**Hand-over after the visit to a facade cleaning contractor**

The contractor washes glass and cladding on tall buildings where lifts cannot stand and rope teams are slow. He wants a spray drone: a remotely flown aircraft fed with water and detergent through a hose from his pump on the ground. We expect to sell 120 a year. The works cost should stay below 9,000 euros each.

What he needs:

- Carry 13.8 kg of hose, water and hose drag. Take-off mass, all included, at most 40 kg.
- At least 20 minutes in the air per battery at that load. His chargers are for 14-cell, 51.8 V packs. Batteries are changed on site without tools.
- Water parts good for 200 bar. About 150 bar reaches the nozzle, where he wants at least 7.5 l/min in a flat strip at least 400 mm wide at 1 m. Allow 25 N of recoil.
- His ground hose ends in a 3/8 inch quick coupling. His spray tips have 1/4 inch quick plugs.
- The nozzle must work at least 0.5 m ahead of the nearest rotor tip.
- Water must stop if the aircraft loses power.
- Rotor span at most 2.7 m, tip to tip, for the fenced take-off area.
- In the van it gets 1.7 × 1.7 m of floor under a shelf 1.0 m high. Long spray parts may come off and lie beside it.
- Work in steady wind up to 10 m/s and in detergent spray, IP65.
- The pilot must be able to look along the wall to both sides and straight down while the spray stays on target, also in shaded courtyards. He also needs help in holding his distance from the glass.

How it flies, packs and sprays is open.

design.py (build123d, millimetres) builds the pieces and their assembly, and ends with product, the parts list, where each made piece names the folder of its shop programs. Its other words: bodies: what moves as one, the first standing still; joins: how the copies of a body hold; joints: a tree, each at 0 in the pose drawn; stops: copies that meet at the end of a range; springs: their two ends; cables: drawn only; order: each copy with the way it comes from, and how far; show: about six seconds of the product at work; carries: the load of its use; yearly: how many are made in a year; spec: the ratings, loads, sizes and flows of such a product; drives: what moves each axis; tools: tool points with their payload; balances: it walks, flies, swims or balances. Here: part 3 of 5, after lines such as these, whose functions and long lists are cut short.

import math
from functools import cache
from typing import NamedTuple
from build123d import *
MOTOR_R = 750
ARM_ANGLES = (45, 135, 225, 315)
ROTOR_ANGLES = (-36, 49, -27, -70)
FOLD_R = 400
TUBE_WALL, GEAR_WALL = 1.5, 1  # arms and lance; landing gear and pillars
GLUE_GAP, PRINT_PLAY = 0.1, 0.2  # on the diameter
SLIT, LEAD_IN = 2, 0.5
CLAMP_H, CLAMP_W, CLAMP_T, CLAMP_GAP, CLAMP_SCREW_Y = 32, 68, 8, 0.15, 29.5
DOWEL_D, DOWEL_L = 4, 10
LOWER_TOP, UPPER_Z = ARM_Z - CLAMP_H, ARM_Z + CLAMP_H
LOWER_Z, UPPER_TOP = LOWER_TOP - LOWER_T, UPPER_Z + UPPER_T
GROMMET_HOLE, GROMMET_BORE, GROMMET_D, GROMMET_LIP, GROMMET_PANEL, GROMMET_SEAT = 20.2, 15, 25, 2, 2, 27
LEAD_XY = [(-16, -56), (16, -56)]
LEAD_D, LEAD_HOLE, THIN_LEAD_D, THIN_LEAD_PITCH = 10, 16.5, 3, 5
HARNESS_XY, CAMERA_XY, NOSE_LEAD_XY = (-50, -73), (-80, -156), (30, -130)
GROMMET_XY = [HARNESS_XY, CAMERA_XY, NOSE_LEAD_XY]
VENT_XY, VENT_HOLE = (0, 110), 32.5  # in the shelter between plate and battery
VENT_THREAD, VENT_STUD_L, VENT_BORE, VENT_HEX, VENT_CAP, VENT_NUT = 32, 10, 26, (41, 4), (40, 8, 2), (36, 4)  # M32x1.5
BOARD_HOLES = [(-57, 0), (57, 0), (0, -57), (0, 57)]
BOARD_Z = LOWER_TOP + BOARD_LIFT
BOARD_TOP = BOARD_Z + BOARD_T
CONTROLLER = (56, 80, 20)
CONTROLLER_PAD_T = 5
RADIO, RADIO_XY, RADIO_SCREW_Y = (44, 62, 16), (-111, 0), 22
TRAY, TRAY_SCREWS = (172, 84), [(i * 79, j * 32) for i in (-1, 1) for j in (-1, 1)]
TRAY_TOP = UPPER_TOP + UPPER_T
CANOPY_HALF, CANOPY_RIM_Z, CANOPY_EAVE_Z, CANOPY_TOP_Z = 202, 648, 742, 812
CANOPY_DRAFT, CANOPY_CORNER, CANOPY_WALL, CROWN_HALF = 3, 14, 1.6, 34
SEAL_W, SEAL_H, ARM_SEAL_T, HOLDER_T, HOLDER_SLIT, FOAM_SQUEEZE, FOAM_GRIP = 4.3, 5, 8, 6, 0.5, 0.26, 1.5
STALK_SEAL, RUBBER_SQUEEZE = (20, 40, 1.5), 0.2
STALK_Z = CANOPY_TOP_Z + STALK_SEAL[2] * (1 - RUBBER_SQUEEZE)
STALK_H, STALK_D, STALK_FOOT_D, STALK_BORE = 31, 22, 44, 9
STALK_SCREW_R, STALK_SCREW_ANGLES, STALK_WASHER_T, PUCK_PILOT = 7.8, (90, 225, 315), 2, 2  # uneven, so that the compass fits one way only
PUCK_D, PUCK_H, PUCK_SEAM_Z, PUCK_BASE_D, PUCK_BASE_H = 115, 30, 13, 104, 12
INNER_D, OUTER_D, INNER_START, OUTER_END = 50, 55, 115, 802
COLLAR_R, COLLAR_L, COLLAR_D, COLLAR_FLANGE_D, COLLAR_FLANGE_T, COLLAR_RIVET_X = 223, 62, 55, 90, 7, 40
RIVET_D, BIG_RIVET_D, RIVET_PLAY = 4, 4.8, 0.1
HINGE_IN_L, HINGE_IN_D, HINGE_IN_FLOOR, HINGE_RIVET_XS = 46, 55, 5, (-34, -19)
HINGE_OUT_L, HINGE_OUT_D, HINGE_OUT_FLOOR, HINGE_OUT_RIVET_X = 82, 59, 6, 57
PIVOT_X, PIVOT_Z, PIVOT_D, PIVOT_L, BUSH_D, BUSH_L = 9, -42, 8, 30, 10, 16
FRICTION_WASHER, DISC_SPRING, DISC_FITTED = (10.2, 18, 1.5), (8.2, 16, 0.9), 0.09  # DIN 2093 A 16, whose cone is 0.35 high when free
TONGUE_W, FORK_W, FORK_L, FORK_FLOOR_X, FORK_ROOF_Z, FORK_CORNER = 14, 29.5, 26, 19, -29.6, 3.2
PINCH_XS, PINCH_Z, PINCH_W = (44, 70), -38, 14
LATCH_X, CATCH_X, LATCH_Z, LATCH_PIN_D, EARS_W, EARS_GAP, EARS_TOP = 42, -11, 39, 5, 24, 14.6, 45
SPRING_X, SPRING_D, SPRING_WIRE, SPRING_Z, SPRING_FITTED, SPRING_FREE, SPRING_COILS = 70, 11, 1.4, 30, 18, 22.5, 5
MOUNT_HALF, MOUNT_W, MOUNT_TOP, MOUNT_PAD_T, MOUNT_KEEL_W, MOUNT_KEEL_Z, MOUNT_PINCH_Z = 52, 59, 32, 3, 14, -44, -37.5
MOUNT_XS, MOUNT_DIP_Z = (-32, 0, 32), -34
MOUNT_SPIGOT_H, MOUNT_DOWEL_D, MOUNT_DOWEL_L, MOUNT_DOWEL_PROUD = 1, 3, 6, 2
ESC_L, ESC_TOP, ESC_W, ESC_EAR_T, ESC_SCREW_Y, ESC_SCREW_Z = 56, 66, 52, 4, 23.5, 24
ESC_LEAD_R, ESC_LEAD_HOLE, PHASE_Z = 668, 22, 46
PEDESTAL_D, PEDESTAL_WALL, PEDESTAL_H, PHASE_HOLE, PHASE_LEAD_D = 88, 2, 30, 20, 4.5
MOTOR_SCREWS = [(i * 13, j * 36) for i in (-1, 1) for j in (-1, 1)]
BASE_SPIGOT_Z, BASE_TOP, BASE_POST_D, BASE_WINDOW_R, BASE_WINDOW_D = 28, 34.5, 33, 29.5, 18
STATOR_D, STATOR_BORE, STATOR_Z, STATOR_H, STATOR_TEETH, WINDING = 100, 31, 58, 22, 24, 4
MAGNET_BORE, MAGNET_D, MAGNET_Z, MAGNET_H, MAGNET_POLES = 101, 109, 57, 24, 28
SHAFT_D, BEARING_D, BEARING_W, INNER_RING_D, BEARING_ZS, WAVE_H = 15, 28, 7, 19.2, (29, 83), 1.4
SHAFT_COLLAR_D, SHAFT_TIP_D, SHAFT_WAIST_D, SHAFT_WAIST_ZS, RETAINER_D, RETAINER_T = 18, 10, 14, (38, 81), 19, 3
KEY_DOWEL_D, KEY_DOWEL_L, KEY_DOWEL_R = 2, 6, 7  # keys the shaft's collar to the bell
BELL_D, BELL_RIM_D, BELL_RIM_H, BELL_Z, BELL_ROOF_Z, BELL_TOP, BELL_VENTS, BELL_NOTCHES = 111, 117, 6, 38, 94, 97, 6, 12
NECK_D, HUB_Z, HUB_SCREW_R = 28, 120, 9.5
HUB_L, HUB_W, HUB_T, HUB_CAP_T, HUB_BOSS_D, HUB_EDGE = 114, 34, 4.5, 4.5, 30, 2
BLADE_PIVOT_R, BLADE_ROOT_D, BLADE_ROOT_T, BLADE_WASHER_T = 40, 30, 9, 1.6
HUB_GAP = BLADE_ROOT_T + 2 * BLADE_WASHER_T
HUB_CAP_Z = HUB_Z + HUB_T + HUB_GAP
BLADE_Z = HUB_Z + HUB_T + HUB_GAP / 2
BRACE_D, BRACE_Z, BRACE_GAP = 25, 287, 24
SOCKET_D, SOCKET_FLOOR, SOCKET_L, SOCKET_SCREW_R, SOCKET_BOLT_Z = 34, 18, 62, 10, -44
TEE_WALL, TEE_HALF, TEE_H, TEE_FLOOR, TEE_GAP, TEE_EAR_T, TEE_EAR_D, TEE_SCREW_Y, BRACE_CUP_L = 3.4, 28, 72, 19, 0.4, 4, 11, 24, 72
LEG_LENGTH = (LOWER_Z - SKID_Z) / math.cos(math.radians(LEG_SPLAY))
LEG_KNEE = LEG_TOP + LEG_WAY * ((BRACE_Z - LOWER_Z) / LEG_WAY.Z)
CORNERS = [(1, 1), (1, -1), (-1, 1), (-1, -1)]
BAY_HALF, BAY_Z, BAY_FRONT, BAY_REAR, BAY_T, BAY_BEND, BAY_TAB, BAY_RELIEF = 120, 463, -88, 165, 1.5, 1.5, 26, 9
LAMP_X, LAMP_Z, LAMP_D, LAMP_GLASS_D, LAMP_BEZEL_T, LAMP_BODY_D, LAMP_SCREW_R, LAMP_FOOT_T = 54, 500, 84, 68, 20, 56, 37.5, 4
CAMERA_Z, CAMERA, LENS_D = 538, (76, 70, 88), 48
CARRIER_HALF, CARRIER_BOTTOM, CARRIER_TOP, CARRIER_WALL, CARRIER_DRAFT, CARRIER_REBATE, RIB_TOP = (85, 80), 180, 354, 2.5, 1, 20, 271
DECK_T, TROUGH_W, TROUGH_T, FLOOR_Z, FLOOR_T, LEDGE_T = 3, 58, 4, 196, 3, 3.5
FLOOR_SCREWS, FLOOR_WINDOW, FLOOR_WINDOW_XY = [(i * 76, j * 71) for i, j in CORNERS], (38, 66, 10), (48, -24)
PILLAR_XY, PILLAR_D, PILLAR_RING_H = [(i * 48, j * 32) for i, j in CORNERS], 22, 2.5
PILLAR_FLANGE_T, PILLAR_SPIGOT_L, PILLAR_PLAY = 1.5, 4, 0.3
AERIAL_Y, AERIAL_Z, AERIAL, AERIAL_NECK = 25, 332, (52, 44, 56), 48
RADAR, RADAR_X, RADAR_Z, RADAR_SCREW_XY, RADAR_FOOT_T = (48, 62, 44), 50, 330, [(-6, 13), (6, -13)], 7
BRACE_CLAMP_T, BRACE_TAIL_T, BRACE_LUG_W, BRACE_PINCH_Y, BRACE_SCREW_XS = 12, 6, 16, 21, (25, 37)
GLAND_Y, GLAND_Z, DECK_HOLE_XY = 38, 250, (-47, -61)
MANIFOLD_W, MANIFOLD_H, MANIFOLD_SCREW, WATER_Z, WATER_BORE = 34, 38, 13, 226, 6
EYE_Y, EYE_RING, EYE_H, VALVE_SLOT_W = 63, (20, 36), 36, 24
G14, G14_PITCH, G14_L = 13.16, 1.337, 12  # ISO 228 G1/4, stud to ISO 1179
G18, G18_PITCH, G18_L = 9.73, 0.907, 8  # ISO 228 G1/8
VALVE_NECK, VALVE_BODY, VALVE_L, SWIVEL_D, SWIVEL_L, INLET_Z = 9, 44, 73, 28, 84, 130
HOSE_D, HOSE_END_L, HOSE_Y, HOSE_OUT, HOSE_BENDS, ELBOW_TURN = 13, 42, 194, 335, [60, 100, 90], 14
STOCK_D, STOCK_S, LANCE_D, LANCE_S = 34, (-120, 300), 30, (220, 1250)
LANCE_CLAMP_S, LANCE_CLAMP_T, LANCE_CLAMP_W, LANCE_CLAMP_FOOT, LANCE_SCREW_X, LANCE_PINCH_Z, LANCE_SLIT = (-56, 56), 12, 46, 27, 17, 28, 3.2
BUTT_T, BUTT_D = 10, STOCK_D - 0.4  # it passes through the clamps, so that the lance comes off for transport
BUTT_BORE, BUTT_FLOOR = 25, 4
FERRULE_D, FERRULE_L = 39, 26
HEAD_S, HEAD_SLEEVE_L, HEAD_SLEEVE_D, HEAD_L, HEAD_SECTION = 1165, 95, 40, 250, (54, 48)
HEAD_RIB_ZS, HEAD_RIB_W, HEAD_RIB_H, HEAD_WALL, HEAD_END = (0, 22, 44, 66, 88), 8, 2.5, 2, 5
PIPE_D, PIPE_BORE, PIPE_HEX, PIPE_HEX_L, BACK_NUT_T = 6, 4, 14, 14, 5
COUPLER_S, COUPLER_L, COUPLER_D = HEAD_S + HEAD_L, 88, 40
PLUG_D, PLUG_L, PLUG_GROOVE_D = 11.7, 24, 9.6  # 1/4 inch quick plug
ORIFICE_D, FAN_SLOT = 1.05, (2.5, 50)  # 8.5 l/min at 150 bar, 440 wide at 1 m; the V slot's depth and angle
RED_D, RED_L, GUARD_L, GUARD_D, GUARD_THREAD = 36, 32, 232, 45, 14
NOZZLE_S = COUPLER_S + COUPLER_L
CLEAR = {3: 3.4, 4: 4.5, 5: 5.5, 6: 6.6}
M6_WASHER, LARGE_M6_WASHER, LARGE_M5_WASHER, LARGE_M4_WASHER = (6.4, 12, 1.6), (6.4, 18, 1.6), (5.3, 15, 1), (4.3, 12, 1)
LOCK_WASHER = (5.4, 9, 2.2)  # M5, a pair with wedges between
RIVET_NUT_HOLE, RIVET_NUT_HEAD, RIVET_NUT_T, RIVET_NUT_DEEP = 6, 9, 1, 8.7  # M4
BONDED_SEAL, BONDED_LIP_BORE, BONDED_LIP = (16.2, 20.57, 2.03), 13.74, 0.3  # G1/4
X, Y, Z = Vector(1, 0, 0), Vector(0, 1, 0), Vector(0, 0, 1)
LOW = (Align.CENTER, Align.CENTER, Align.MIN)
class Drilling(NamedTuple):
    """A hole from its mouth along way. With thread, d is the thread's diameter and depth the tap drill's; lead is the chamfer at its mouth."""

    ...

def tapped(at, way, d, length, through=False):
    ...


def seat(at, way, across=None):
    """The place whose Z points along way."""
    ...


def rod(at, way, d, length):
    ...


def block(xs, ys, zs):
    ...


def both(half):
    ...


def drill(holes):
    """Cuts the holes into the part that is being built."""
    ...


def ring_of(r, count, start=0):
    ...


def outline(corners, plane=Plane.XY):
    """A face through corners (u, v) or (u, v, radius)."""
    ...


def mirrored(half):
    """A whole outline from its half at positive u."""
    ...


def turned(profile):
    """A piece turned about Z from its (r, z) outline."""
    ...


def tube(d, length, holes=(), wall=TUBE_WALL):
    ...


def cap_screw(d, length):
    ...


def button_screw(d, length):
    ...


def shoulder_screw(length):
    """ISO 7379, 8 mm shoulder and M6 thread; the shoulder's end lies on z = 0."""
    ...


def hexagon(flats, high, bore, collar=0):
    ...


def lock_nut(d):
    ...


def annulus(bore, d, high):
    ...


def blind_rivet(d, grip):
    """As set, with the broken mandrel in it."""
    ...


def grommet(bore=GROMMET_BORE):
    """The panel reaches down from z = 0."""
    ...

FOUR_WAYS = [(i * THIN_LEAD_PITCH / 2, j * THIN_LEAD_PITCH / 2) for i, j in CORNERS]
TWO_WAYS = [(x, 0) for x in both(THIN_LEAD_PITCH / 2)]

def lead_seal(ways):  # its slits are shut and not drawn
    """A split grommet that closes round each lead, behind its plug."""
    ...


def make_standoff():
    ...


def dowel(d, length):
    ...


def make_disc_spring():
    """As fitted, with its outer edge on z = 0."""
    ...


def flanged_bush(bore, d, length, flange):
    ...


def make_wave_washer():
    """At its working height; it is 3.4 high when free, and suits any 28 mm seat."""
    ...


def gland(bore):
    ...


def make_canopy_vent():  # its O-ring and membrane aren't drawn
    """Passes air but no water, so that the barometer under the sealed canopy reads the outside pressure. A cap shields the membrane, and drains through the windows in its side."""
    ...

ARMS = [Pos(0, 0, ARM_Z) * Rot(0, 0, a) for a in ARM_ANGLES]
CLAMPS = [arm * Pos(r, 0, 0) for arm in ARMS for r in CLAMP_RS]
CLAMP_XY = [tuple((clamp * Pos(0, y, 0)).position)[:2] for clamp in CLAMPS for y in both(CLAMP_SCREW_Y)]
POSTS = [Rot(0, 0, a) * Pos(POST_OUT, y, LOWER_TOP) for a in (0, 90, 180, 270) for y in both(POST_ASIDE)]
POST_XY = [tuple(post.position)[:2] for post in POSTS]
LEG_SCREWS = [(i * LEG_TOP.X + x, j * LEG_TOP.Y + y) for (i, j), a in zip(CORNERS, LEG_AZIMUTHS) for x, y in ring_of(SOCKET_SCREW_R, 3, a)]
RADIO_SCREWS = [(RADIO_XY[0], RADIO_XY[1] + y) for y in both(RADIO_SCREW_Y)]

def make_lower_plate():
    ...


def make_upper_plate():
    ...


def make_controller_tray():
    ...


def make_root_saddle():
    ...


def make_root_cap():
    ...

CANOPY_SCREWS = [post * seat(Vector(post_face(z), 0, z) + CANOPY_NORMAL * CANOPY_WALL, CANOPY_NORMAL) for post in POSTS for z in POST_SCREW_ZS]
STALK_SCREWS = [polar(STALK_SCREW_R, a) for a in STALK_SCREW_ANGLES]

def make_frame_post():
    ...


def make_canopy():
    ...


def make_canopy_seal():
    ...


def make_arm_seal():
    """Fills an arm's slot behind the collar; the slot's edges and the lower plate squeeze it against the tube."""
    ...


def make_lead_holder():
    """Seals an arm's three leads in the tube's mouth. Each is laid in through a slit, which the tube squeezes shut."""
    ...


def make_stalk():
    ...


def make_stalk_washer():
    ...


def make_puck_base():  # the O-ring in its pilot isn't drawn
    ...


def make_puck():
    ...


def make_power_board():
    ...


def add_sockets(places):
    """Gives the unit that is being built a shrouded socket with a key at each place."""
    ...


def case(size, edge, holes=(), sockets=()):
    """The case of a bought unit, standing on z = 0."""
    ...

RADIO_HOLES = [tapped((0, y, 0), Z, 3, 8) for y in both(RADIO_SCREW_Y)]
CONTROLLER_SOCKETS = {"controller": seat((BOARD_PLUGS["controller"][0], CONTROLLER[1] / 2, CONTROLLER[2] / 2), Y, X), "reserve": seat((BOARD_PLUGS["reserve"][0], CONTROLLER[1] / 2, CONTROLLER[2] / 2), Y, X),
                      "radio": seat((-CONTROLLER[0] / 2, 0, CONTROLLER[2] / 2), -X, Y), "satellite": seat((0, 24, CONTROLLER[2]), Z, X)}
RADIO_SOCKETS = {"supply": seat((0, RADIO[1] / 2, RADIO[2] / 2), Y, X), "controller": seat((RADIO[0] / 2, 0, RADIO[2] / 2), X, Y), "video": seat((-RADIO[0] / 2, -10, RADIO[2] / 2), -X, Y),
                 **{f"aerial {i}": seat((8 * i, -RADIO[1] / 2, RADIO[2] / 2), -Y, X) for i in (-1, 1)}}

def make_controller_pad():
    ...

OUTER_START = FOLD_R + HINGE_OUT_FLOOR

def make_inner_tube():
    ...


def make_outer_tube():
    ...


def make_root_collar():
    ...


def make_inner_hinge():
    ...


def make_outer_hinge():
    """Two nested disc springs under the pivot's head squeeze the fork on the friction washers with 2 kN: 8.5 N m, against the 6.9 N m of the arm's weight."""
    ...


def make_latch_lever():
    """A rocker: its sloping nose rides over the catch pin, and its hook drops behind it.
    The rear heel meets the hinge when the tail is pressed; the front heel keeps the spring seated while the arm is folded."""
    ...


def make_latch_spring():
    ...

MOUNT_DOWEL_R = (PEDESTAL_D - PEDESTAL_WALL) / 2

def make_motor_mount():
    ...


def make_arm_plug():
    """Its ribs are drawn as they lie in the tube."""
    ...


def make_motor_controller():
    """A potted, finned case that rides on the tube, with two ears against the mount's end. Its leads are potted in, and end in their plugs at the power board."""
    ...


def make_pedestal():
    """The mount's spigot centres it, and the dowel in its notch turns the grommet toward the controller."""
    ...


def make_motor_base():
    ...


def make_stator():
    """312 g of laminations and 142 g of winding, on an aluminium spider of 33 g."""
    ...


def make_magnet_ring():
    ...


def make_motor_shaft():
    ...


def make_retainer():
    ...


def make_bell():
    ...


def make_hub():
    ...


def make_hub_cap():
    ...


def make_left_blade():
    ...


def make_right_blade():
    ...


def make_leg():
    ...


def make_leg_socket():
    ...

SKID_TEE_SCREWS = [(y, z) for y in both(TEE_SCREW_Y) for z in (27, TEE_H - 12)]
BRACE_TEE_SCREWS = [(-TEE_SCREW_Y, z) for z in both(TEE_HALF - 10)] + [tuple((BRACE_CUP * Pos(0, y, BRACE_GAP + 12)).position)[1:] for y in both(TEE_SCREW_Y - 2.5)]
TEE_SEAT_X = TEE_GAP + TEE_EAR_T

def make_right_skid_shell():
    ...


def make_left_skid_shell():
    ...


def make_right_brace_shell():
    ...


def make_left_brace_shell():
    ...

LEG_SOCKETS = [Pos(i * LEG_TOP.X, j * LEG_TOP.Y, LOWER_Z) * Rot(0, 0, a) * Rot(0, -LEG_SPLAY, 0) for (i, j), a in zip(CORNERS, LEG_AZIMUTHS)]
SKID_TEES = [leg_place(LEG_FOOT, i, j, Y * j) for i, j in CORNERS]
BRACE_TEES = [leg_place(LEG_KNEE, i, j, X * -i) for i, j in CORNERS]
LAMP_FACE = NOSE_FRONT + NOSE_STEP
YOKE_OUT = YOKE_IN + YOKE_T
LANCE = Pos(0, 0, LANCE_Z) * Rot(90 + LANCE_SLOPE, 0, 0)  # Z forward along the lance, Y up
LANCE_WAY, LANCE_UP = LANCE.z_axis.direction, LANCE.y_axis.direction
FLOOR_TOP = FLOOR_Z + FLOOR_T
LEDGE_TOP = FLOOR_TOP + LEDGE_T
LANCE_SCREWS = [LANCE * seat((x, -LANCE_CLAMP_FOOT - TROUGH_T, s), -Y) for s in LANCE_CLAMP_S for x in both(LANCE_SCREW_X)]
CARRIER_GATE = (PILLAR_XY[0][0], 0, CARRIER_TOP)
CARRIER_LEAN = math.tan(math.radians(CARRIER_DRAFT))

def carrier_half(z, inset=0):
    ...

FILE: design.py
def on_the_wall(way, along, z):
    """A place on the carrier's wall that faces way, with X level and Y up."""
    half_x, half_y = carrier_half(z)
    return seat((way.X * half_x, along, z) if way.X else (along, way.Y * half_y, z), way + Z * CARRIER_LEAN, Z.cross(way))


AERIALS = [on_the_wall(X * i, AERIAL_Y, AERIAL_Z) for i in (-1, 1)]
GLAND_AT, RADAR_AT = on_the_wall(-X, GLAND_Y, GLAND_Z), on_the_wall(-Y, RADAR_X, RADAR_Z)
RADAR_SCREWS = [RADAR_AT * Pos(*xy, 0) for xy in RADAR_SCREW_XY]
BRACE_CLAMP_FOOT = LEG_KNEE.Y - carrier_half(BRACE_Z)[1] - RIVET_NUT_T
BRACE_CLAMPS = [seat((0, j * LEG_KNEE.Y, BRACE_Z), X * j, Y * j * CARRIER_LEAN - Z) for j in (1, -1)]
BRACE_SCREWS = [clamp * seat((x, -BRACE_CLAMP_FOOT - RIVET_NUT_T, 0), Y) for clamp in BRACE_CLAMPS for x in BRACE_SCREW_XS]
CARRIER_HOLES = [Drilling(p.position, -p.z_axis.direction, d, CARRIER_WALL + 0.2) for d, places in ((12.5, AERIALS), (16.5, [GLAND_AT]), (RIVET_NUT_HOLE, RADAR_SCREWS + BRACE_SCREWS)) for p in places]
CARRIER_HOLES += [Drilling(s.position + LANCE_UP * TROUGH_T, -LANCE_UP, CLEAR[5], TROUGH_T) for s in LANCE_SCREWS]
MANIFOLD_SCREWS = [(i * MANIFOLD_SCREW, j * MANIFOLD_SCREW) for i, j in CORNERS]
FLOOR_HOLES = [(SWIVEL_D - 2, 0, 0), (CLEAR[6], 0, EYE_Y), *((CLEAR[4], *xy) for xy in FLOOR_SCREWS + MANIFOLD_SCREWS), *((8, x, 35) for x in both(55))]
FLOOR_HALF = carrier_half(FLOOR_TOP, CARRIER_WALL + 0.5)
PORT_Z = WATER_Z - FLOOR_TOP
MANIFOLD_PORTS = [Drilling((0, 0, 0), Z, WATER_BORE, PORT_Z + 4, False), tapped((0, 0, 0), Z, G14, G14_L + 2), tapped((0, MANIFOLD_W / 2, PORT_Z), -Y, G14, G14_L + 2),
                  Drilling((0, MANIFOLD_W / 2, PORT_Z), -Y, WATER_BORE, MANIFOLD_W / 2, False)]
MANIFOLD_HOLES = [tapped((*xy, 0), Z, 4, 11) for xy in MANIFOLD_SCREWS]
VALVE_END = MANIFOLD_W / 2 + VALVE_L


def skirt_plan(z, half):
    return outline(mirrored([(half[0], -half[1], 8), (half[0], half[1], 8)]), Plane.XY.offset(z))


@cache
def carrier_body(inset, deck, floor):
    """Leaning walls with a rebate at each corner, and a trough for the lance in the top; all inset under the outer faces."""
    def plan(z, more=0):
        x, y = carrier_half(z, inset + more)
        side = [(x - CARRIER_REBATE, y, 5 - inset), (x - CARRIER_REBATE, y - CARRIER_REBATE, 4 + inset), (x, y - CARRIER_REBATE, 5 - inset)]
        return outline(mirrored([(u, -v, r) for u, v, r in side] + side[::-1]), Plane.XY.offset(z))

    half, foot = TROUGH_W / 2 + inset, -LANCE_CLAMP_FOOT - floor
    with BuildPart() as body:
        loft([plan(FLOOR_TOP - 1), plan(CARRIER_TOP - deck)], ruled=True)
        extrude(LANCE * outline(mirrored([(half, foot, 1.5 + inset), (half + 1.5, 40)])), 2 * CARRIER_HALF[1], both=True, mode=Mode.SUBTRACT)
    return body.part


def carrier_hollow():
    """What the core fills."""
    return carrier_body(CARRIER_WALL, DECK_T, TROUGH_T)


def valve_slot():
    """Open at the bottom, so that the valve drops out with the floor."""
    wall = carrier_half(WATER_Z)[1]
    with BuildPart() as slot:
        with BuildSketch(Plane.XY.offset(WATER_Z + VALVE_SLOT_W / 2)):
            with Locations((0, wall)):
                Rectangle(VALVE_SLOT_W, 12)
        extrude(amount=CARRIER_BOTTOM - WATER_Z - VALVE_SLOT_W / 2, taper=-3)
    return slot.part


def carrier_moulding():
    """A ribbed hood on a scalloped skirt: the lance lies in its top, the valve hangs inside."""
    slim = (LEDGE_TOP - CARRIER_BOTTOM) * CARRIER_LEAN
    ribs = [on_the_wall(Y * j, x, FLOOR_TOP) for x in (-54, -36, -18, 18, 36, 54) for j in (-1, 1)] + [on_the_wall(X * i, y, FLOOR_TOP) for y in (-50, -26, -2, 20) for i in (-1, 1)]
    with BuildPart() as hood:
        add(carrier_body(0, 0, 0))
        add([Solid.make_cone(2.3, 1.6, RIB_TOP - FLOOR_TOP, Plane(rib.position, z_dir=rib.y_axis.direction)) for rib in ribs])
        split(bisect_by=Plane.XY.offset(LEDGE_TOP))
        loft([skirt_plan(CARRIER_BOTTOM, carrier_half(LEDGE_TOP, slim)), skirt_plan(LEDGE_TOP, carrier_half(LEDGE_TOP))], ruled=True)
        add(Solid.make_cone(3, 2.5, PILLAR_RING_H, Plane(CARRIER_GATE)))
        add([Pos(*xy, CARRIER_TOP) * annulus(PILLAR_D + 0.4, PILLAR_D + 5, PILLAR_RING_H) for xy in PILLAR_XY])
        loft([skirt_plan(CARRIER_BOTTOM, carrier_half(CARRIER_BOTTOM, CARRIER_WALL)), skirt_plan(FLOOR_TOP, carrier_half(FLOOR_TOP, CARRIER_WALL))], ruled=True, mode=Mode.SUBTRACT)
        add([carrier_hollow(), valve_slot()], mode=Mode.SUBTRACT)
        add([rod((x, -100, CARRIER_BOTTOM - 14), Y, 52, 200) for x in (-48, 0, 48)], mode=Mode.SUBTRACT)
        add([rod((-100, y, CARRIER_BOTTOM - 14), X, 52, 200) for y in (-46, 0, 46)], mode=Mode.SUBTRACT)
        drill(CARRIER_PINS + [Drilling((*DECK_HOLE_XY, CARRIER_TOP), -Z, GROMMET_SEAT, DECK_T - GROMMET_PANEL)])
    return hood.part


CARRIER_PINS = [Drilling((*xy, CARRIER_TOP - DECK_T), Z, d, deep) for d, deep, spots in ((CLEAR[6], DECK_T, PILLAR_XY), (GROMMET_HOLE, GROMMET_PANEL, [DECK_HOLE_XY])) for xy in spots]
CARRIER_PINS += [Drilling((*xy, FLOOR_TOP), Z, CLEAR[4], LEDGE_T) for xy in FLOOR_SCREWS]


def make_carrier():
    with BuildPart() as carrier:
        add(carrier_moulding())
        drill([h._replace(at=h.at - h.way * 0.2, depth=h.depth + 0.3) for h in CARRIER_HOLES])
    return carrier.part


def make_carrier_floor():
    """Its eye takes the ground hose's tether and weak link, so that the inlet carries only a slack loop. The eye stands behind the centre, against the lance's weight."""
    with BuildPart() as floor:
        with BuildSketch():
            RectangleRounded(2 * FLOOR_HALF[0], 2 * FLOOR_HALF[1], 8)
            with Locations([(x, FLOOR_WINDOW_XY[1]) for x in both(FLOOR_WINDOW_XY[0])]):
                RectangleRounded(*FLOOR_WINDOW, mode=Mode.SUBTRACT)
        extrude(amount=FLOOR_T)
        drill([Drilling((x, y, 0), Z, d, FLOOR_T) for d, x, y in FLOOR_HOLES])
    return floor.part


PILLAR_L = BAY_Z - CARRIER_TOP - 2 * PILLAR_FLANGE_T
PILLAR_SPIGOT = (PILLAR_D - PILLAR_PLAY) / 2 - GEAR_WALL
PILLAR_END_PROFILE = [(PILLAR_SPIGOT - 0.5, PILLAR_SPIGOT_L), (PILLAR_SPIGOT, PILLAR_SPIGOT_L - 0.5), (PILLAR_SPIGOT, 0), (PILLAR_D / 2, 0), (PILLAR_D / 2, -PILLAR_FLANGE_T)]


def make_pillar():
    return tube(PILLAR_D, PILLAR_L, wall=GEAR_WALL)


def make_pillar_end():
    """Closes the pillar, so that its bolt clamps deck and floor on metal."""
    return turned([(CLEAR[6] / 2, PILLAR_SPIGOT_L), *PILLAR_END_PROFILE, (CLEAR[6] / 2, -PILLAR_FLANGE_T)])


BRACE_CLAMP_HOLES = [Drilling((x, -BRACE_CLAMP_FOOT, 0), Y, CLEAR[4], BRACE_TAIL_T) for x in BRACE_SCREW_XS]

BRACE_PINCH_HOLES = [Drilling((BRACE_LUG_W / 2, BRACE_PINCH_Y, 0), -X, CLEAR[4], BRACE_LUG_W / 2, False), tapped((BRACE_LUG_W / 2, BRACE_PINCH_Y, 0), -X, 4, BRACE_LUG_W, True)]


def make_brace_clamp():
    """Ties the carrier to a brace, so that a push on the lance goes into the landing gear. X points down, and Y away from the carrier."""
    r, lug, tail = BRACE_D / 2 + 3.5, BRACE_LUG_W / 2, BRACE_SCREW_XS[1] + 6
    foot, back = -BRACE_CLAMP_FOOT, BRACE_TAIL_T - BRACE_CLAMP_FOOT
    side = [(tail, foot, 1), (tail, back, 2), (r, back, 4.5), (r, 8, 10), (lug, r - 1, 4.5), (lug, BRACE_PINCH_Y + 5, 2),
            (-lug, BRACE_PINCH_Y + 5, 2), (-lug, r - 1, 4.5), (-r, 8, 10), (-r, foot, 10)]
    with BuildPart() as clamp:
        extrude(outline(side), BRACE_CLAMP_T / 2, both=True)
        Cylinder((BRACE_D + GLUE_GAP) / 2, BRACE_CLAMP_T, mode=Mode.SUBTRACT)
        add(block(both(LANCE_SLIT / 2), (0, 2 * BRACE_PINCH_Y), both(BRACE_CLAMP_T)), mode=Mode.SUBTRACT)
        for hole in BRACE_CLAMP_HOLES + BRACE_PINCH_HOLES:
            drill([hole])
    return clamp.part


def make_manifold():
    with BuildPart() as manifold:
        with BuildSketch():
            RectangleRounded(MANIFOLD_W, MANIFOLD_W, 4)
        extrude(amount=MANIFOLD_H)
        for hole in MANIFOLD_PORTS:
            drill([hole])
        drill(MANIFOLD_HOLES)
    return manifold.part


COIL_Z = VALVE_NECK + VALVE_BODY / 2


def make_valve():  # its O-ring isn't drawn
    """Lies along Z, with the coil toward +y. The inlet stud is screwed in, turned upright and locked by its nut on an O-ring; the outlet's hexagon reaches through the carrier's wall."""
    outlet = VALVE_NECK + VALVE_BODY
    with BuildPart() as valve:
        add([block(both(13), both(13), (VALVE_NECK, outlet)), hexagon(19, VALVE_NECK - 2, WATER_BORE), Pos(0, 0, outlet) * hexagon(19, VALVE_L - outlet, WATER_BORE)])
        add([rod((0, 0, -G14_L), Z, G14, VALVE_L + 2 * G14_L), rod((0, 0, COIL_Z), Y, 14, 20), rod((0, 17, COIL_Z), Y, 32, 36)])
        add_sockets([seat((15, 42, COIL_Z), X, Y)])
        add(rod((0, 0, -G14_L), Z, WATER_BORE, VALVE_L + 2 * G14_L), mode=Mode.SUBTRACT)
    return valve.part


SWIVEL_TOP = FLOOR_TOP - BONDED_SEAL[2]
SWIVEL_PORT_Z = INLET_Z - SWIVEL_TOP
BONDED_SEALS = [Pos(0, 0, SWIVEL_TOP), seat((-SWIVEL_D / 2 - 2, 0, INLET_Z), -X)]


def make_swivel():
    """Hangs from z = 0, with a G1/4 stud on top and a G1/4 port toward -x."""
    r = SWIVEL_D / 2
    with BuildPart() as swivel:
        add(turned([(0, G14_L), (G14 / 2, G14_L), (G14 / 2, 0), (r - 2, 0), (r - 2, -30), (r, -32), (r, -SWIVEL_L, 6), (0, -SWIVEL_L)]))
        add(rod((0, 0, SWIVEL_PORT_Z), -X, 22, r + 2))
        add([rod((0, 0, G14_L), -Z, WATER_BORE, G14_L - SWIVEL_PORT_Z + 3), rod((-r - 2, 0, SWIVEL_PORT_Z), X, G14, G14_L + 2)], mode=Mode.SUBTRACT)
        add(rod((-r, 0, SWIVEL_PORT_Z), X, WATER_BORE - 1, r), mode=Mode.SUBTRACT)
    return swivel.part


INLET_HEX, INLET_HEX_L, INLET_PLUG_D, INLET_PLUG_L = 22, 8, 14.8, 22  # 3/8 inch quick plug
INLET_COLLAR_L, INLET_RELIEF_W = 1.5, 2.5  # the collar under the hexagon centres the bonded seal
INLET_THREAD_Z = -INLET_COLLAR_L - INLET_RELIEF_W


def inlet_profile():
    stud, plug, corner, tip = G14 / 2, INLET_PLUG_D / 2, round(0.58 * INLET_HEX, 1), INLET_HEX_L + INLET_PLUG_L
    return [(stud - 1, -G14_L), (stud, 1 - G14_L), (stud, INLET_THREAD_Z), (stud - 1, INLET_THREAD_Z), (stud - 1, -INLET_COLLAR_L), (stud, -INLET_COLLAR_L), (stud, 0),
            (corner, 0), (corner, INLET_HEX_L), (plug, INLET_HEX_L),
            (plug, INLET_HEX_L + 6), (plug - 1.2, INLET_HEX_L + 6), (plug - 1.2, INLET_HEX_L + 10), (plug, INLET_HEX_L + 10), (plug, tip - 1), (plug - 1, tip)]


def make_inlet_plug():
    profile = inlet_profile()
    with BuildPart() as plug:
        add(turned([(WATER_BORE / 2, profile[0][1]), *profile, (WATER_BORE / 2, profile[-1][1])]))
        with BuildSketch():
            RegularPolygon(INLET_HEX / 2, 6, major_radius=False)
        extrude(amount=2 * INLET_PLUG_L, both=True, mode=Mode.INTERSECT)
    return plug.part


def make_hose_end():
    """A G1/4 swivel nut and its crimped ferrule; the stud enters at z = 0."""
    with BuildPart() as end:
        add(hexagon(19, 16, G14))
        add(turned([(WATER_BORE / 2, G14_L), (8, G14_L), (8, 18), (9, 19), (9, HOSE_END_L, 1), (HOSE_D / 2, HOSE_END_L), (HOSE_D / 2, 24), (WATER_BORE / 2, 24)]))
    return end.part


PIPE_REAR = STOCK_S[0] - BUTT_T - BACK_NUT_T - 1
ELBOW_S = 34
ELBOW = LANCE * Pos(0, 0, PIPE_REAR) * Rot(180, 0, 0) * Rot(0, 0, ELBOW_TURN)  # Z points to the rear, -X along the hose


def make_hose_elbow():
    with BuildPart() as elbow:
        add(hexagon(19, 16, G14))
        add(turned([(0, G14_L), (8.5, G14_L), (8.5, ELBOW_S + 10, 6), (0, ELBOW_S + 10)]))
        add(rod((0, 0, ELBOW_S), -X, 18, HOSE_END_L))
        add([rod((0, 0, 0), Z, WATER_BORE, ELBOW_S + 2), rod((-24, 0, ELBOW_S), -X, HOSE_D, HOSE_END_L)], mode=Mode.SUBTRACT)
        add(rod((0, 0, ELBOW_S), -X, WATER_BORE - 1, HOSE_END_L), mode=Mode.SUBTRACT)
    return elbow.part


def make_hose():
    """A loop from the valve round the outside of the rear leg to the butt of the lance."""
    start, end, way = Vector(0, VALVE_END + 24, WATER_Z), (ELBOW * Pos(-24, 0, ELBOW_S)).position, ELBOW.x_axis.direction
    corners = [(0, HOSE_Y, WATER_Z), (-HOSE_OUT, HOSE_Y, WATER_Z), end - way * (HOSE_OUT - 24) / way.X]
    with BuildPart() as hose:
        with BuildLine():
            FilletPolyline(start, *corners, end, radius=HOSE_BENDS)
        with BuildSketch(Plane(start, z_dir=Y)):
            Circle(HOSE_D / 2)
            Circle(WATER_BORE / 2, mode=Mode.SUBTRACT)
        sweep()
    return hose.part


def make_aerial():
    """A cased patch aerial on a bulkhead stud; the wall's face lies on z = 0."""
    with BuildPart() as aerial:
        with Locations((0, 0, AERIAL_NECK)):
            add(case((AERIAL[1], AERIAL[2], AERIAL[0]), 4))
        add([rod((0, 0, 0), Z, 24, AERIAL_NECK), rod((0, 0, 0), -Z, 12, 9)])
        add([block(both(AERIAL[1]), sorted((j * 25, j * 40)), (z, z + 4)) for z in range(AERIAL_NECK + 8, AERIAL_NECK + 40, 10) for j in (-1, 1)], mode=Mode.SUBTRACT)
    return aerial.part


RADAR_HOLES = [h for xy in RADAR_SCREW_XY for h in (Drilling((*xy, 0), Z, RIVET_NUT_HEAD + 0.4, RIVET_NUT_T), Drilling((*xy, 0), Z, CLEAR[4], RADAR[1]), Drilling((*xy, RADAR_FOOT_T), Z, 8.4, RADAR[1]))]

# ---- Lance

LANCE_CLAMP_HOLES = [tapped((x, -LANCE_CLAMP_FOOT, 0), Y, 5, 10) for x in both(LANCE_SCREW_X)]
LANCE_LUG_W = 16
LANCE_PINCH_HOLES = [Drilling((LANCE_LUG_W / 2, LANCE_PINCH_Z, 0), -X, CLEAR[4], LANCE_LUG_W / 2, False), tapped((LANCE_LUG_W / 2, LANCE_PINCH_Z, 0), -X, 4, LANCE_LUG_W, True)]
STOCK_WALL = (STOCK_D - LANCE_D - 2 * GLUE_GAP) / 2
PIPE_WAY, BUTT_HEX = 17, PIPE_HEX + 0.25


def make_lance_clamp():
    r, foot, lug = STOCK_D / 2 + 4, LANCE_CLAMP_W / 2, LANCE_LUG_W / 2
    with BuildPart() as clamp:
        extrude(outline(mirrored([(foot, -LANCE_CLAMP_FOOT, 1), (foot, -10, 6), (r, 12, 14), (lug, r - 1, 4.5), (lug, LANCE_PINCH_Z + 6, 2)])), LANCE_CLAMP_T / 2, both=True)
        Cylinder((STOCK_D + GLUE_GAP) / 2, LANCE_CLAMP_T, mode=Mode.SUBTRACT)
        add(block(both(LANCE_SLIT / 2), (0, 2 * LANCE_PINCH_Z), both(LANCE_CLAMP_T)), mode=Mode.SUBTRACT)
        for hole in LANCE_CLAMP_HOLES + LANCE_PINCH_HOLES:
            drill([hole])
    return clamp.part


def make_lance_stock():
    return tube(STOCK_D, STOCK_S[1] - STOCK_S[0], wall=STOCK_WALL)


def make_lance_tube():
    return tube(LANCE_D, LANCE_S[1] - LANCE_S[0])


BUTT_SPIGOT = STOCK_D / 2 - STOCK_WALL - GLUE_GAP / 2
BUTT_PROFILE = [(BUTT_D / 2 - 2, -BUTT_T), (BUTT_D / 2, 2 - BUTT_T), (BUTT_D / 2, 0), (BUTT_SPIGOT, 0), (BUTT_SPIGOT, 15), (BUTT_SPIGOT - 1, 16)]
FERRULE_OUTSIDE = [(FERRULE_D / 2 - 1, 10 - FERRULE_L), (FERRULE_D / 2, 11 - FERRULE_L), (FERRULE_D / 2, 6), (FERRULE_D / 2 - 3, 10)]
FERRULE_INSIDE = [((STOCK_D + GLUE_GAP) / 2, 10 - FERRULE_L), ((STOCK_D + GLUE_GAP) / 2, 0), ((LANCE_D + GLUE_GAP) / 2, 0), ((LANCE_D + GLUE_GAP) / 2, 10)]


def make_lance_butt():
    """Its hexagon holds the pipe against the hose's nut."""
    with BuildPart() as butt:
        add(turned([(0, -BUTT_T), *BUTT_PROFILE, (0, BUTT_PROFILE[-1][1])]))
        with BuildSketch():
            RegularPolygon(BUTT_HEX / 2, 6, major_radius=False)
        extrude(amount=2 * BUTT_T, both=True, mode=Mode.SUBTRACT)
        add(rod((0, 0, BUTT_FLOOR), Z, BUTT_BORE, 2 * BUTT_T), mode=Mode.SUBTRACT)
    return butt.part


def make_lance_ferrule():
    return turned(FERRULE_OUTSIDE + FERRULE_INSIDE[::-1])


def make_lance_head():
    """A ribbed sleeve on the tube and a hollow block that steadies the pipe behind the coupler."""
    (wide, high), floor, bore = HEAD_SECTION, LANCE_S[1] - HEAD_S, (LANCE_D + PRINT_PLAY) / 2
    with BuildPart() as head:
        with BuildSketch(Plane.XY.offset(HEAD_SLEEVE_L)):
            RectangleRounded(wide, high, 12)
        extrude(amount=HEAD_L - HEAD_SLEEVE_L)
        chamfer(head.faces().filter_by(Axis.Z).edges(), 4)
        Cylinder(HEAD_SLEEVE_D / 2 - HEAD_RIB_H, HEAD_SLEEVE_L, align=LOW)
        add([rod((0, 0, z), Z, HEAD_SLEEVE_D, HEAD_RIB_W) for z in HEAD_RIB_ZS])
        add([rod((0, j * (high / 2 - 2), z), Y * j, 9, 6) for z in (HEAD_SLEEVE_L + 20, HEAD_L - 20) for j in (-1, 1)])
        add([rod((i * (wide / 2 - 2), 0, HEAD_L - 14), X * i, 9, 5) for i in (-1, 1)])
        with BuildSketch(Plane.XY.offset(HEAD_SLEEVE_L + HEAD_END)):
            RectangleRounded(wide - 2 * HEAD_WALL, high - 2 * HEAD_WALL, 12 - HEAD_WALL)
        extrude(amount=HEAD_L - HEAD_SLEEVE_L - 2 * HEAD_END, mode=Mode.SUBTRACT)
        add(turned([(0, 0), (bore + LEAD_IN, 0), (bore, LEAD_IN), (bore, floor), (bore - TUBE_WALL, floor), (bore - TUBE_WALL, HEAD_L - 20), (PIPE_WAY / 2, HEAD_L - 20), (PIPE_WAY / 2, HEAD_L), (0, HEAD_L)]), mode=Mode.SUBTRACT)
    return head.part


PIPE_L = COUPLER_S - PIPE_REAR


def make_pipe():
    """The coupler is set on with thread sealant against the front hexagon, before the pipe goes into the lance.
    The rear hexagon lies in the butt, a back nut draws the pipe home, and the hose's nut seals on a cone in its end."""
    stud, r, bore, key = G14 / 2, PIPE_D / 2, PIPE_BORE / 2, BACK_NUT_T + 2
    with BuildPart() as pipe:
        add(turned([(bore, -G14_L), (stud, -G14_L), (stud, key + PIPE_HEX_L), (r, key + PIPE_HEX_L + 4), (r, PIPE_L - PIPE_HEX_L - 4), (stud, PIPE_L - PIPE_HEX_L), (stud, PIPE_L + G14_L), (bore, PIPE_L + G14_L)]))
        add([Pos(0, 0, z) * hexagon(PIPE_HEX, PIPE_HEX_L, PIPE_BORE) for z in (key, PIPE_L - PIPE_HEX_L)])
    return pipe.part


GROOVE_ZS = (-14, -10)


def make_coupler():
    r, mouth, end = COUPLER_D / 2, PLUG_D / 2 + 0.05, COUPLER_L
    outside = [(11, 0), (13, 2), (13, 34), (r - 2, 36), (r, 38), (r, 48), (r - 1.5, 50), (r - 1.5, 60), (r, 62), (r, 72), (r - 4, 76), (15, 76), (15, end - 1), (14, end)]
    balls = [(mouth, end + GROOVE_ZS[1] - 0.1), (mouth - 0.6, end + GROOVE_ZS[1] - 0.1), (mouth - 0.6, end + GROOVE_ZS[0] + 1), (mouth, end + GROOVE_ZS[0] + 0.1)]
    with BuildPart() as coupler:
        add(turned([*outside, (mouth, end), *balls, (mouth, end - PLUG_L - 0.2), (WATER_BORE / 2, end - PLUG_L - 0.2), (WATER_BORE / 2, G14_L + 1), (G14 / 2, G14_L + 1), (G14 / 2, 0)]))
        with Locations((0, 0, 6)):
            add(hexagon(27, 20, 20))
    return coupler.part


NOZZLE_FLANGE_T, STEM_L, STEM_BORE = 5, RED_L + 18, 7
STEM_HOLE = tapped((0, 0, STEM_L), -Z, G18, G18_L + 2)
NOZZLE_HEX, NOZZLE_HEX_L, NOZZLE_L, JET_SOCKET_L, JET_NECK_D = 13, 8, 14, 14, 10
NOZZLE_Z = RED_L + GUARD_L - 4 - NOZZLE_L  # the fan leaves 4 behind the guard's mouth
JET_PIPE_L = NOZZLE_Z - STEM_L


def stem_profile():
    plug, groove, stem = PLUG_D / 2, PLUG_GROOVE_D / 2, GUARD_THREAD / 2
    return [(plug - 1, -PLUG_L), (plug, 1 - PLUG_L), (plug, GROOVE_ZS[0]), (groove, GROOVE_ZS[0]), (groove, GROOVE_ZS[1]), (plug, GROOVE_ZS[1]), (plug, 0), (9, 0), (9, NOZZLE_FLANGE_T),
            (stem, NOZZLE_FLANGE_T), (stem, RED_L - 4), (stem - 1.2, RED_L - 4), (stem - 1.2, RED_L), (stem, RED_L), (stem, STEM_L - 1), (stem - 1, STEM_L)]


def make_nozzle_stem():
    """A quick plug that carries collar and guard outside, and the jet pipe inside."""
    with BuildPart() as stem:
        add(turned([(STEM_BORE / 2, -PLUG_L), *stem_profile(), (STEM_BORE / 2, STEM_L)]))
        drill([STEM_HOLE])
    return stem.part


def make_jet_pipe():
    """Takes the water to the guard's mouth; both its threads are set with sealant."""
    stud, r, bore, neck, socket = G18 / 2, PIPE_D / 2, PIPE_BORE / 2, JET_NECK_D / 2, JET_PIPE_L - JET_SOCKET_L
    with BuildPart() as pipe:
        add(turned([(bore, -G18_L), (stud, -G18_L), (stud, 0), (r, 3), (r, socket - 12), (neck, socket - 10), (neck, JET_PIPE_L), (bore, JET_PIPE_L)]))
        add(Pos(0, 0, socket) * hexagon(NOZZLE_HEX, JET_SOCKET_L, PIPE_BORE))
        add(rod((0, 0, JET_PIPE_L), -Z, G18, G18_L + 1), mode=Mode.SUBTRACT)
    return pipe.part


def make_nozzle():
    """A hardened flat fan tip: a V slot across the end of its orifice spreads the jet."""
    deep, angle = FAN_SLOT
    wide, bore = deep * math.tan(math.radians(angle / 2)), PIPE_BORE / 2
    with BuildPart() as nozzle:
        add(turned([(bore, -G18_L), (G18 / 2, -G18_L), (G18 / 2, NOZZLE_L - 1), (G18 / 2 - 1, NOZZLE_L), (ORIFICE_D / 2, NOZZLE_L), (ORIFICE_D / 2, NOZZLE_L - deep - 0.5), (bore, NOZZLE_L - deep - 2)]))
        add(hexagon(NOZZLE_HEX, NOZZLE_HEX_L, PIPE_BORE))
        extrude(outline([(0, NOZZLE_L - deep), (wide, NOZZLE_L), (-wide, NOZZLE_L)], Plane.YZ), G18, both=True, mode=Mode.SUBTRACT)
    return nozzle.part


RED_PROFILE = [(RED_D / 2 - 4, NOZZLE_FLANGE_T), (RED_D / 2, NOZZLE_FLANGE_T + 2, 1), (RED_D / 2, RED_L - 8, 4), (RED_D / 2 - 6, RED_L)]
RED_BORE = GUARD_THREAD + 0.25


def make_nozzle_collar():
    return turned([(RED_BORE / 2, NOZZLE_FLANGE_T), *RED_PROFILE, (RED_BORE / 2, RED_L)])


GUARD_NECK, GUARD_BELLY = 26, 150
DISC_T = 5
DISC_Z = NOZZLE_Z - JET_SOCKET_L - DISC_T - 1
GUARD_BORES = [(33, GUARD_NECK + 8), (35.5, 75), (36.5, DISC_Z - RED_L)]  # diameter and floor
DISC_PROFILE = [(GUARD_BORES[-1][0] / 2 - 0.3, 0), (GUARD_BORES[-1][0] / 2 + 0.045, 0.5), (GUARD_BORES[-1][0] / 2 + 0.045, DISC_T)]
DISC_BORE = JET_NECK_D + 0.2
GUARD_HOLE = Drilling((0, 0, 0), Z, GUARD_THREAD, GUARD_NECK + 10, thread=GUARD_NECK - 4)
GUARD_PROFILE = [(10.5, 0), (11, 0.5), (11, GUARD_NECK), (GUARD_D / 2 - 4, GUARD_NECK + 2, 3), (GUARD_D / 2, GUARD_BELLY - 15, 300), (GUARD_D / 2, GUARD_BELLY),
                 (GUARD_D / 2, GUARD_BELLY + 15, 300), (GUARD_D / 2 - 2.5, GUARD_L - 0.5), (GUARD_D / 2 - 3, GUARD_L)]


def make_nozzle_guard():
    with BuildPart() as guard:
        add(turned([(0, 0), *GUARD_PROFILE[:5], *GUARD_PROFILE[6:], (0, GUARD_L)]))
        for d, floor in GUARD_BORES:
            add(rod((0, 0, floor), Z, d, GUARD_L), mode=Mode.SUBTRACT)
        drill([GUARD_HOLE])
    return guard.part


def make_guard_disc():
    """Centres the jet pipe in the guard's mouth; it lies between the seat's shoulder and the pipe's hexagon."""
    return turned([(DISC_BORE / 2, 0), *DISC_PROFILE, (DISC_BORE / 2, DISC_T)])


# ---- Places

FOLDS = [arm * Pos(FOLD_R, 0, 0) for arm in ARMS]
MOUNTS = [arm * Pos(MOTOR_R, 0, 0) for arm in ARMS]
MOTORS = [mount * Pos(0, 0, MOUNT_TOP) for mount in MOUNTS]
ROTORS = [motor * Rot(0, 0, rest - a) for motor, rest, a in zip(MOTORS, ROTOR_ANGLES, ARM_ANGLES)]
BLADES = [rotor * Rot(0, 0, a) * Pos(BLADE_PIVOT_R, 0, BLADE_Z) for rotor in ROTORS for a in (0, 180)]
CAMERA_AT = Pos(*CAMERA_XY, CAMERA_Z)
MOTOR_POD, IDLER_POD = (CAMERA_AT * seat((i * YOKE_OUT, 0, 0), X * i, Y * i) for i in (1, -1))
LAMP_AT = seat((LAMP_X, LAMP_FACE, LAMP_Z), -Y, X)
CONTROLLER_AT, RADIO_AT = Pos(0, 0, TRAY_TOP + CONTROLLER_PAD_T), Pos(*RADIO_XY, UPPER_TOP)
VALVE_AT, JET = seat((0, MANIFOLD_W / 2, WATER_Z), Y, -X), LANCE * Pos(0, 0, NOZZLE_S)
OUTWARD = Rot(0, 90, 0)  # lays a piece's Z along an arm
UNDER = Rot(180, 0, 0)


def on(frames, spots, part):
    """A copy of part at each spot of each frame."""
    return [frame * spot * part for frame in frames for spot in spots]


def at(spots, part):
    return [spot * part for spot in spots]


def level(points, z, way=Z):
    return [seat((*xy, z), way) for xy in points]


def sides(xs, half, z=0):
    return [seat((x, j * half, z), Y * j) for x in xs for j in (-1, 1)]


def tee_seats(hand):
    return [tee * seat((hand * TEE_SEAT_X, y, z), X * hand) for tees, screws in ((SKID_TEES, SKID_TEE_SCREWS), (BRACE_TEES, BRACE_TEE_SCREWS)) for tee in tees for y, z in screws]


if __name__ == "__main__":
    pivot_top, fold_head = HUB_CAP_Z + HUB_CAP_T - BLADE_Z, FORK_W / 2 + 2 * DISC_SPRING[2] + DISC_FITTED
    canopy_under = CANOPY_TOP_Z - CANOPY_WALL
    assembly = Compound(children=[
        Pos(0, 0, LOWER_Z) * make_lower_plate(),  # Lower plate-1
        Pos(0, 0, UPPER_Z) * make_upper_plate(),  # Upper plate-1
        Pos(0, 0, LOWER_TOP - SEAL_H) * make_canopy_seal(),  # Canopy seal-1
        *on(CLAMPS, [UNDER], make_root_saddle()),  # Root saddle
        *at(CLAMPS, make_root_cap()),  # Root cap
        *on(CLAMPS, [turn * Pos(0, 0, CLAMP_H - DOWEL_L) for turn in (UNDER, Pos())], dowel(DOWEL_D, DOWEL_L)),  # Clamp dowel
        *at(level(CLAMP_XY, LOWER_Z, -Z), button_screw(4, 12)),  # Saddle screw
        *at(level(CLAMP_XY, UPPER_TOP), cap_screw(4, 45)),  # Clamp screw
        *at(POSTS, make_frame_post()),  # Frame post
        *at(level(POST_XY, LOWER_Z, -Z), button_screw(4, 10)),  # Lower post screw
        *at(level(POST_XY, UPPER_TOP), button_screw(4, 10)),  # Upper post screw
        *at(level(GROMMET_XY[:2], LOWER_Z + GROMMET_PANEL), lead_seal(FOUR_WAYS)),  # Frame grommet
        Pos(*NOSE_LEAD_XY, LOWER_Z + GROMMET_PANEL) * lead_seal(TWO_WAYS),  # Nose grommet-1
        *at(level(LEAD_XY, LOWER_Z, -Z), gland(LEAD_D)),  # Lead gland
        *at(level(LEAD_XY, LOWER_TOP), hexagon(19, 2.8, 16)),  # Lead gland nut
        seat((*VENT_XY, LOWER_Z), -Z, X) * make_canopy_vent(),  # Canopy vent-1
        Pos(*VENT_XY, LOWER_TOP) * hexagon(*VENT_NUT, VENT_THREAD),  # Vent nut-1
        *at(level(BOARD_HOLES, LOWER_TOP), make_standoff()),  # Standoff
        *at(level(BOARD_HOLES, LOWER_Z, -Z), button_screw(3, 8)),  # Standoff screw
        Pos(0, 0, BOARD_Z) * make_power_board(),  # Power board-1
        *at(level(BOARD_HOLES, BOARD_TOP), button_screw(3, 6)),  # Board screw
        Pos(0, 0, UPPER_TOP) * make_controller_tray(),  # Controller tray-1
        *at(level(TRAY_SCREWS, TRAY_TOP), button_screw(4, 10)),  # Tray screw
        *at(level(TRAY_SCREWS, UPPER_Z, -Z), lock_nut(4)),  # Tray nut
        Pos(0, 0, TRAY_TOP) * make_controller_pad(),  # Controller pad-1
        CONTROLLER_AT * case(CONTROLLER, 2, sockets=CONTROLLER_SOCKETS.values()),  # Flight controller-1
        RADIO_AT * case(RADIO, 2, RADIO_HOLES, RADIO_SOCKETS.values()),  # Radio-1
        *at(level(RADIO_SCREWS, UPPER_Z, -Z), button_screw(3, 8)),  # Radio screw
        Pos() * make_canopy(),  # Canopy-1
        *at(CANOPY_SCREWS, button_screw(4, 10)),  # Canopy screw
        Pos(0, 0, (CANOPY_TOP_Z + STALK_Z - STALK_SEAL[2]) / 2) * annulus(*STALK_SEAL),  # Stalk seal-1
        Pos(0, 0, STALK_Z) * make_stalk(),  # Stalk-1
        Pos(0, 0, canopy_under - STALK_WASHER_T) * make_stalk_washer(),  # Stalk washer-1
        *at(level(STALK_SCREWS, canopy_under - STALK_WASHER_T, -Z), cap_screw(3, 40)),  # Stalk screw
        Pos(0, 0, STALK_Z + STALK_H - PUCK_PILOT) * make_puck_base(),  # Puck base-1
        Pos(0, 0, STALK_Z + STALK_H - PUCK_PILOT + PUCK_BASE_H) * make_puck(),  # Puck-1
        *on(ARMS, [Pos(INNER_START, 0, 0) * OUTWARD], make_inner_tube()),  # Inner tube
        *on(ARMS, [Pos(COLLAR_R, 0, 0) * OUTWARD], make_root_collar()),  # Root collar
        *on(ARMS, [seat((COLLAR_R - ARM_SEAL_T, 0, 0), X, Y)], make_arm_seal()),  # Arm seal
        *on(ARMS, [seat((INNER_START + TUBE_WALL, 0, 0), X, Y)], make_lead_holder()),  # Lead holder
        *on(ARMS, sides([COLLAR_R + COLLAR_RIVET_X], COLLAR_D / 2), blind_rivet(RIVET_D, (COLLAR_D - INNER_D) / 2 + TUBE_WALL)),  # Collar rivet
        *at(FOLDS, make_inner_hinge()),  # Inner hinge
        *on(FOLDS, sides(HINGE_RIVET_XS, HINGE_IN_D / 2), blind_rivet(RIVET_D, (HINGE_IN_D - INNER_D) / 2 + TUBE_WALL)),  # Hinge rivet
        *on(FOLDS, [seat((PIVOT_X, -BUSH_L / 2, PIVOT_Z), Y)], annulus(PIVOT_D + 0.04, BUSH_D + 0.03, BUSH_L)),  # Fold bush
        *on(FOLDS, sides([PIVOT_X], TONGUE_W / 2, PIVOT_Z), annulus(*FRICTION_WASHER)),  # Friction washer
        *on(FOLDS, [seat((CATCH_X, -EARS_W / 2, LATCH_Z), Y)], dowel(LATCH_PIN_D, EARS_W)),  # Catch pin
        *at(FOLDS, make_outer_hinge()),  # Outer hinge
        *on(FOLDS, [seat((PIVOT_X, FORK_W / 2 + n * DISC_SPRING[2], PIVOT_Z), Y) for n in (0, 1)], make_disc_spring()),  # Disc spring
        *on(FOLDS, [seat((PIVOT_X, fold_head - PIVOT_L, PIVOT_Z), Y)], shoulder_screw(PIVOT_L)),  # Fold bolt
        *on(FOLDS, [seat((PIVOT_X, -FORK_W / 2, PIVOT_Z), -Y)], annulus(*M6_WASHER)),  # Fold nut washer
        *on(FOLDS, [seat((PIVOT_X, -FORK_W / 2 - M6_WASHER[2], PIVOT_Z), -Y)], lock_nut(6)),  # Fold nut
        *on(FOLDS, [seat((x, PINCH_W / 2, PINCH_Z), Y) for x in PINCH_XS], cap_screw(4, 16)),  # Hinge screw
        *on(FOLDS, sides([HINGE_OUT_RIVET_X], HINGE_OUT_D / 2), blind_rivet(RIVET_D, (HINGE_OUT_D - OUTER_D) / 2 + TUBE_WALL)),  # Outer hinge rivet
        *on(FOLDS, [Pos(LATCH_X, 0, LATCH_Z)], make_latch_lever()),  # Latch lever
        *on(FOLDS, [seat((LATCH_X, -EARS_W / 2, LATCH_Z), Y)], dowel(LATCH_PIN_D, EARS_W)),  # Latch pin

        *on(FOLDS, [Pos(SPRING_X, 0, SPRING_Z)], make_latch_spring()),  # Latch spring
        *on(ARMS, [Pos(OUTER_START, 0, 0) * OUTWARD], make_outer_tube()),  # Outer tube
        *on(ARMS, [Pos(OUTER_END, 0, 0) * OUTWARD], make_arm_plug()),  # Arm plug
        *at(MOUNTS, make_motor_mount()),  # Motor mount
        *on(MOUNTS, [seat((x, MOUNT_KEEL_W / 2, MOUNT_PINCH_Z), Y) for x in MOUNT_XS], cap_screw(4, 16)),  # Mount screw
        *on(MOUNTS, sides(MOUNT_XS, MOUNT_W / 2), blind_rivet(BIG_RIVET_D, (MOUNT_W - OUTER_D) / 2 + TUBE_WALL)),  # Mount rivet
        *on(MOTORS, [Pos(MOUNT_DOWEL_R, 0, MOUNT_DOWEL_PROUD - MOUNT_DOWEL_L)], dowel(MOUNT_DOWEL_D, MOUNT_DOWEL_L)),  # Mount dowel
        *on(MOUNTS, [Pos(-MOUNT_HALF, 0, 0)], make_motor_controller()),  # Motor controller
        *on(MOUNTS, [seat((-MOUNT_HALF - ESC_EAR_T, y, ESC_SCREW_Z), -X) for y in both(ESC_SCREW_Y)], cap_screw(4, 12)),  # Controller screw
        *at(MOTORS, make_pedestal()),  # Pedestal
        *on(MOTORS, [seat((1 - PEDESTAL_D / 2, 0, PHASE_Z - MOUNT_TOP), -X)], grommet()),  # Phase grommet
        *at(MOTORS, make_motor_base()),  # Motor base
        *on(MOTORS, [seat((-BASE_WINDOW_R, 0, BASE_SPIGOT_Z), -Z)], flanged_bush(BASE_WINDOW_D - 2, BASE_WINDOW_D, 12, 24)),  # Phase bush
        *on(MOTORS, level(MOTOR_SCREWS, -MOUNT_PAD_T, -Z), cap_screw(4, 40)),  # Motor screw
        *on(MOTORS, [Pos(0, 0, STATOR_Z)], make_stator()),  # Stator
        *on(MOTORS, [Pos(0, 0, z) for z in BEARING_ZS], annulus(INNER_RING_D, BEARING_D, BEARING_W)),  # Bearing outer ring
        *on(MOTORS, [Pos(0, 0, z) for z in BEARING_ZS], annulus(SHAFT_D, INNER_RING_D, BEARING_W)),  # Bearing inner ring
        *on(MOTORS, [Pos(0, 0, BEARING_ZS[1] - WAVE_H)], make_wave_washer()),  # Wave washer
        *at(ROTORS, make_motor_shaft()),  # Motor shaft
        *on(ROTORS, [Pos(KEY_DOWEL_R, 0, BELL_ROOF_Z - KEY_DOWEL_L / 2)], dowel(KEY_DOWEL_D, KEY_DOWEL_L)),  # Key dowel
        *on(ROTORS, [Pos(0, 0, BEARING_ZS[0])], make_retainer()),  # Retainer
        *on(ROTORS, [seat((0, 0, BEARING_ZS[0] - RETAINER_T), -Z)], button_screw(5, 12)),  # Retainer screw
        *at(ROTORS, make_bell()),  # Bell
        *on(ROTORS, [Pos(0, 0, MAGNET_Z)], make_magnet_ring()),  # Magnet ring
        *on(ROTORS, [Pos(0, 0, HUB_Z)], make_hub()),  # Hub
        *on(ROTORS, [Pos(0, 0, HUB_CAP_Z)], make_hub_cap()),  # Hub cap
        *on(ROTORS, level(ring_of(HUB_SCREW_R, 4, 45), HUB_CAP_Z + HUB_CAP_T), button_screw(4, 30)),  # Hub screw
        *on(ROTORS, [Pos(0, 0, HUB_CAP_Z + HUB_CAP_T)], annulus(*LOCK_WASHER)),  # Lock washer
        *on(ROTORS, [Pos(0, 0, HUB_CAP_Z + HUB_CAP_T + LOCK_WASHER[2])], button_screw(5, 16)),  # Shaft screw
        *at(BLADES[0:2] + BLADES[4:6], make_left_blade()),  # Left blade
        *at(BLADES[2:4] + BLADES[6:8], make_right_blade()),  # Right blade
        *on(BLADES, [Pos(0, 0, -HUB_GAP / 2), Pos(0, 0, BLADE_ROOT_T / 2)], annulus(8.4, 16, BLADE_WASHER_T)),  # Blade washer
        *on(BLADES, [Pos(0, 0, pivot_top - 20)], shoulder_screw(20)),  # Blade bolt
        *on(BLADES, [seat((0, 0, HUB_Z - BLADE_Z), -Z)], annulus(*M6_WASHER)),  # Blade nut washer
        *on(BLADES, [seat((0, 0, HUB_Z - BLADE_Z - M6_WASHER[2]), -Z)], lock_nut(6)),  # Blade nut
        *at(LEG_SOCKETS, make_leg_socket()),  # Leg socket
        *at(level(LEG_SCREWS, LOWER_TOP), button_screw(5, 12)),  # Socket screw
        *on(LEG_SOCKETS, [Pos(0, 0, TEE_FLOOR - LEG_LENGTH)], make_leg()),  # Leg
        *on(LEG_SOCKETS, [seat((0, SOCKET_D / 2, SOCKET_BOLT_Z), Y)], cap_screw(4, 40)),  # Leg bolt
        *on(LEG_SOCKETS, [seat((0, -SOCKET_D / 2, SOCKET_BOLT_Z), -Y)], lock_nut(4)),  # Leg nut
        *at(SKID_TEES, make_right_skid_shell()),  # Right skid shell
        *at(SKID_TEES, make_left_skid_shell()),  # Left skid shell
        *at(BRACE_TEES, make_right_brace_shell()),  # Right brace shell
        *at(BRACE_TEES, make_left_brace_shell()),  # Left brace shell
        *at(tee_seats(1), cap_screw(4, 16)),  # Tee screw
        *at(tee_seats(-1), lock_nut(4)),  # Tee nut
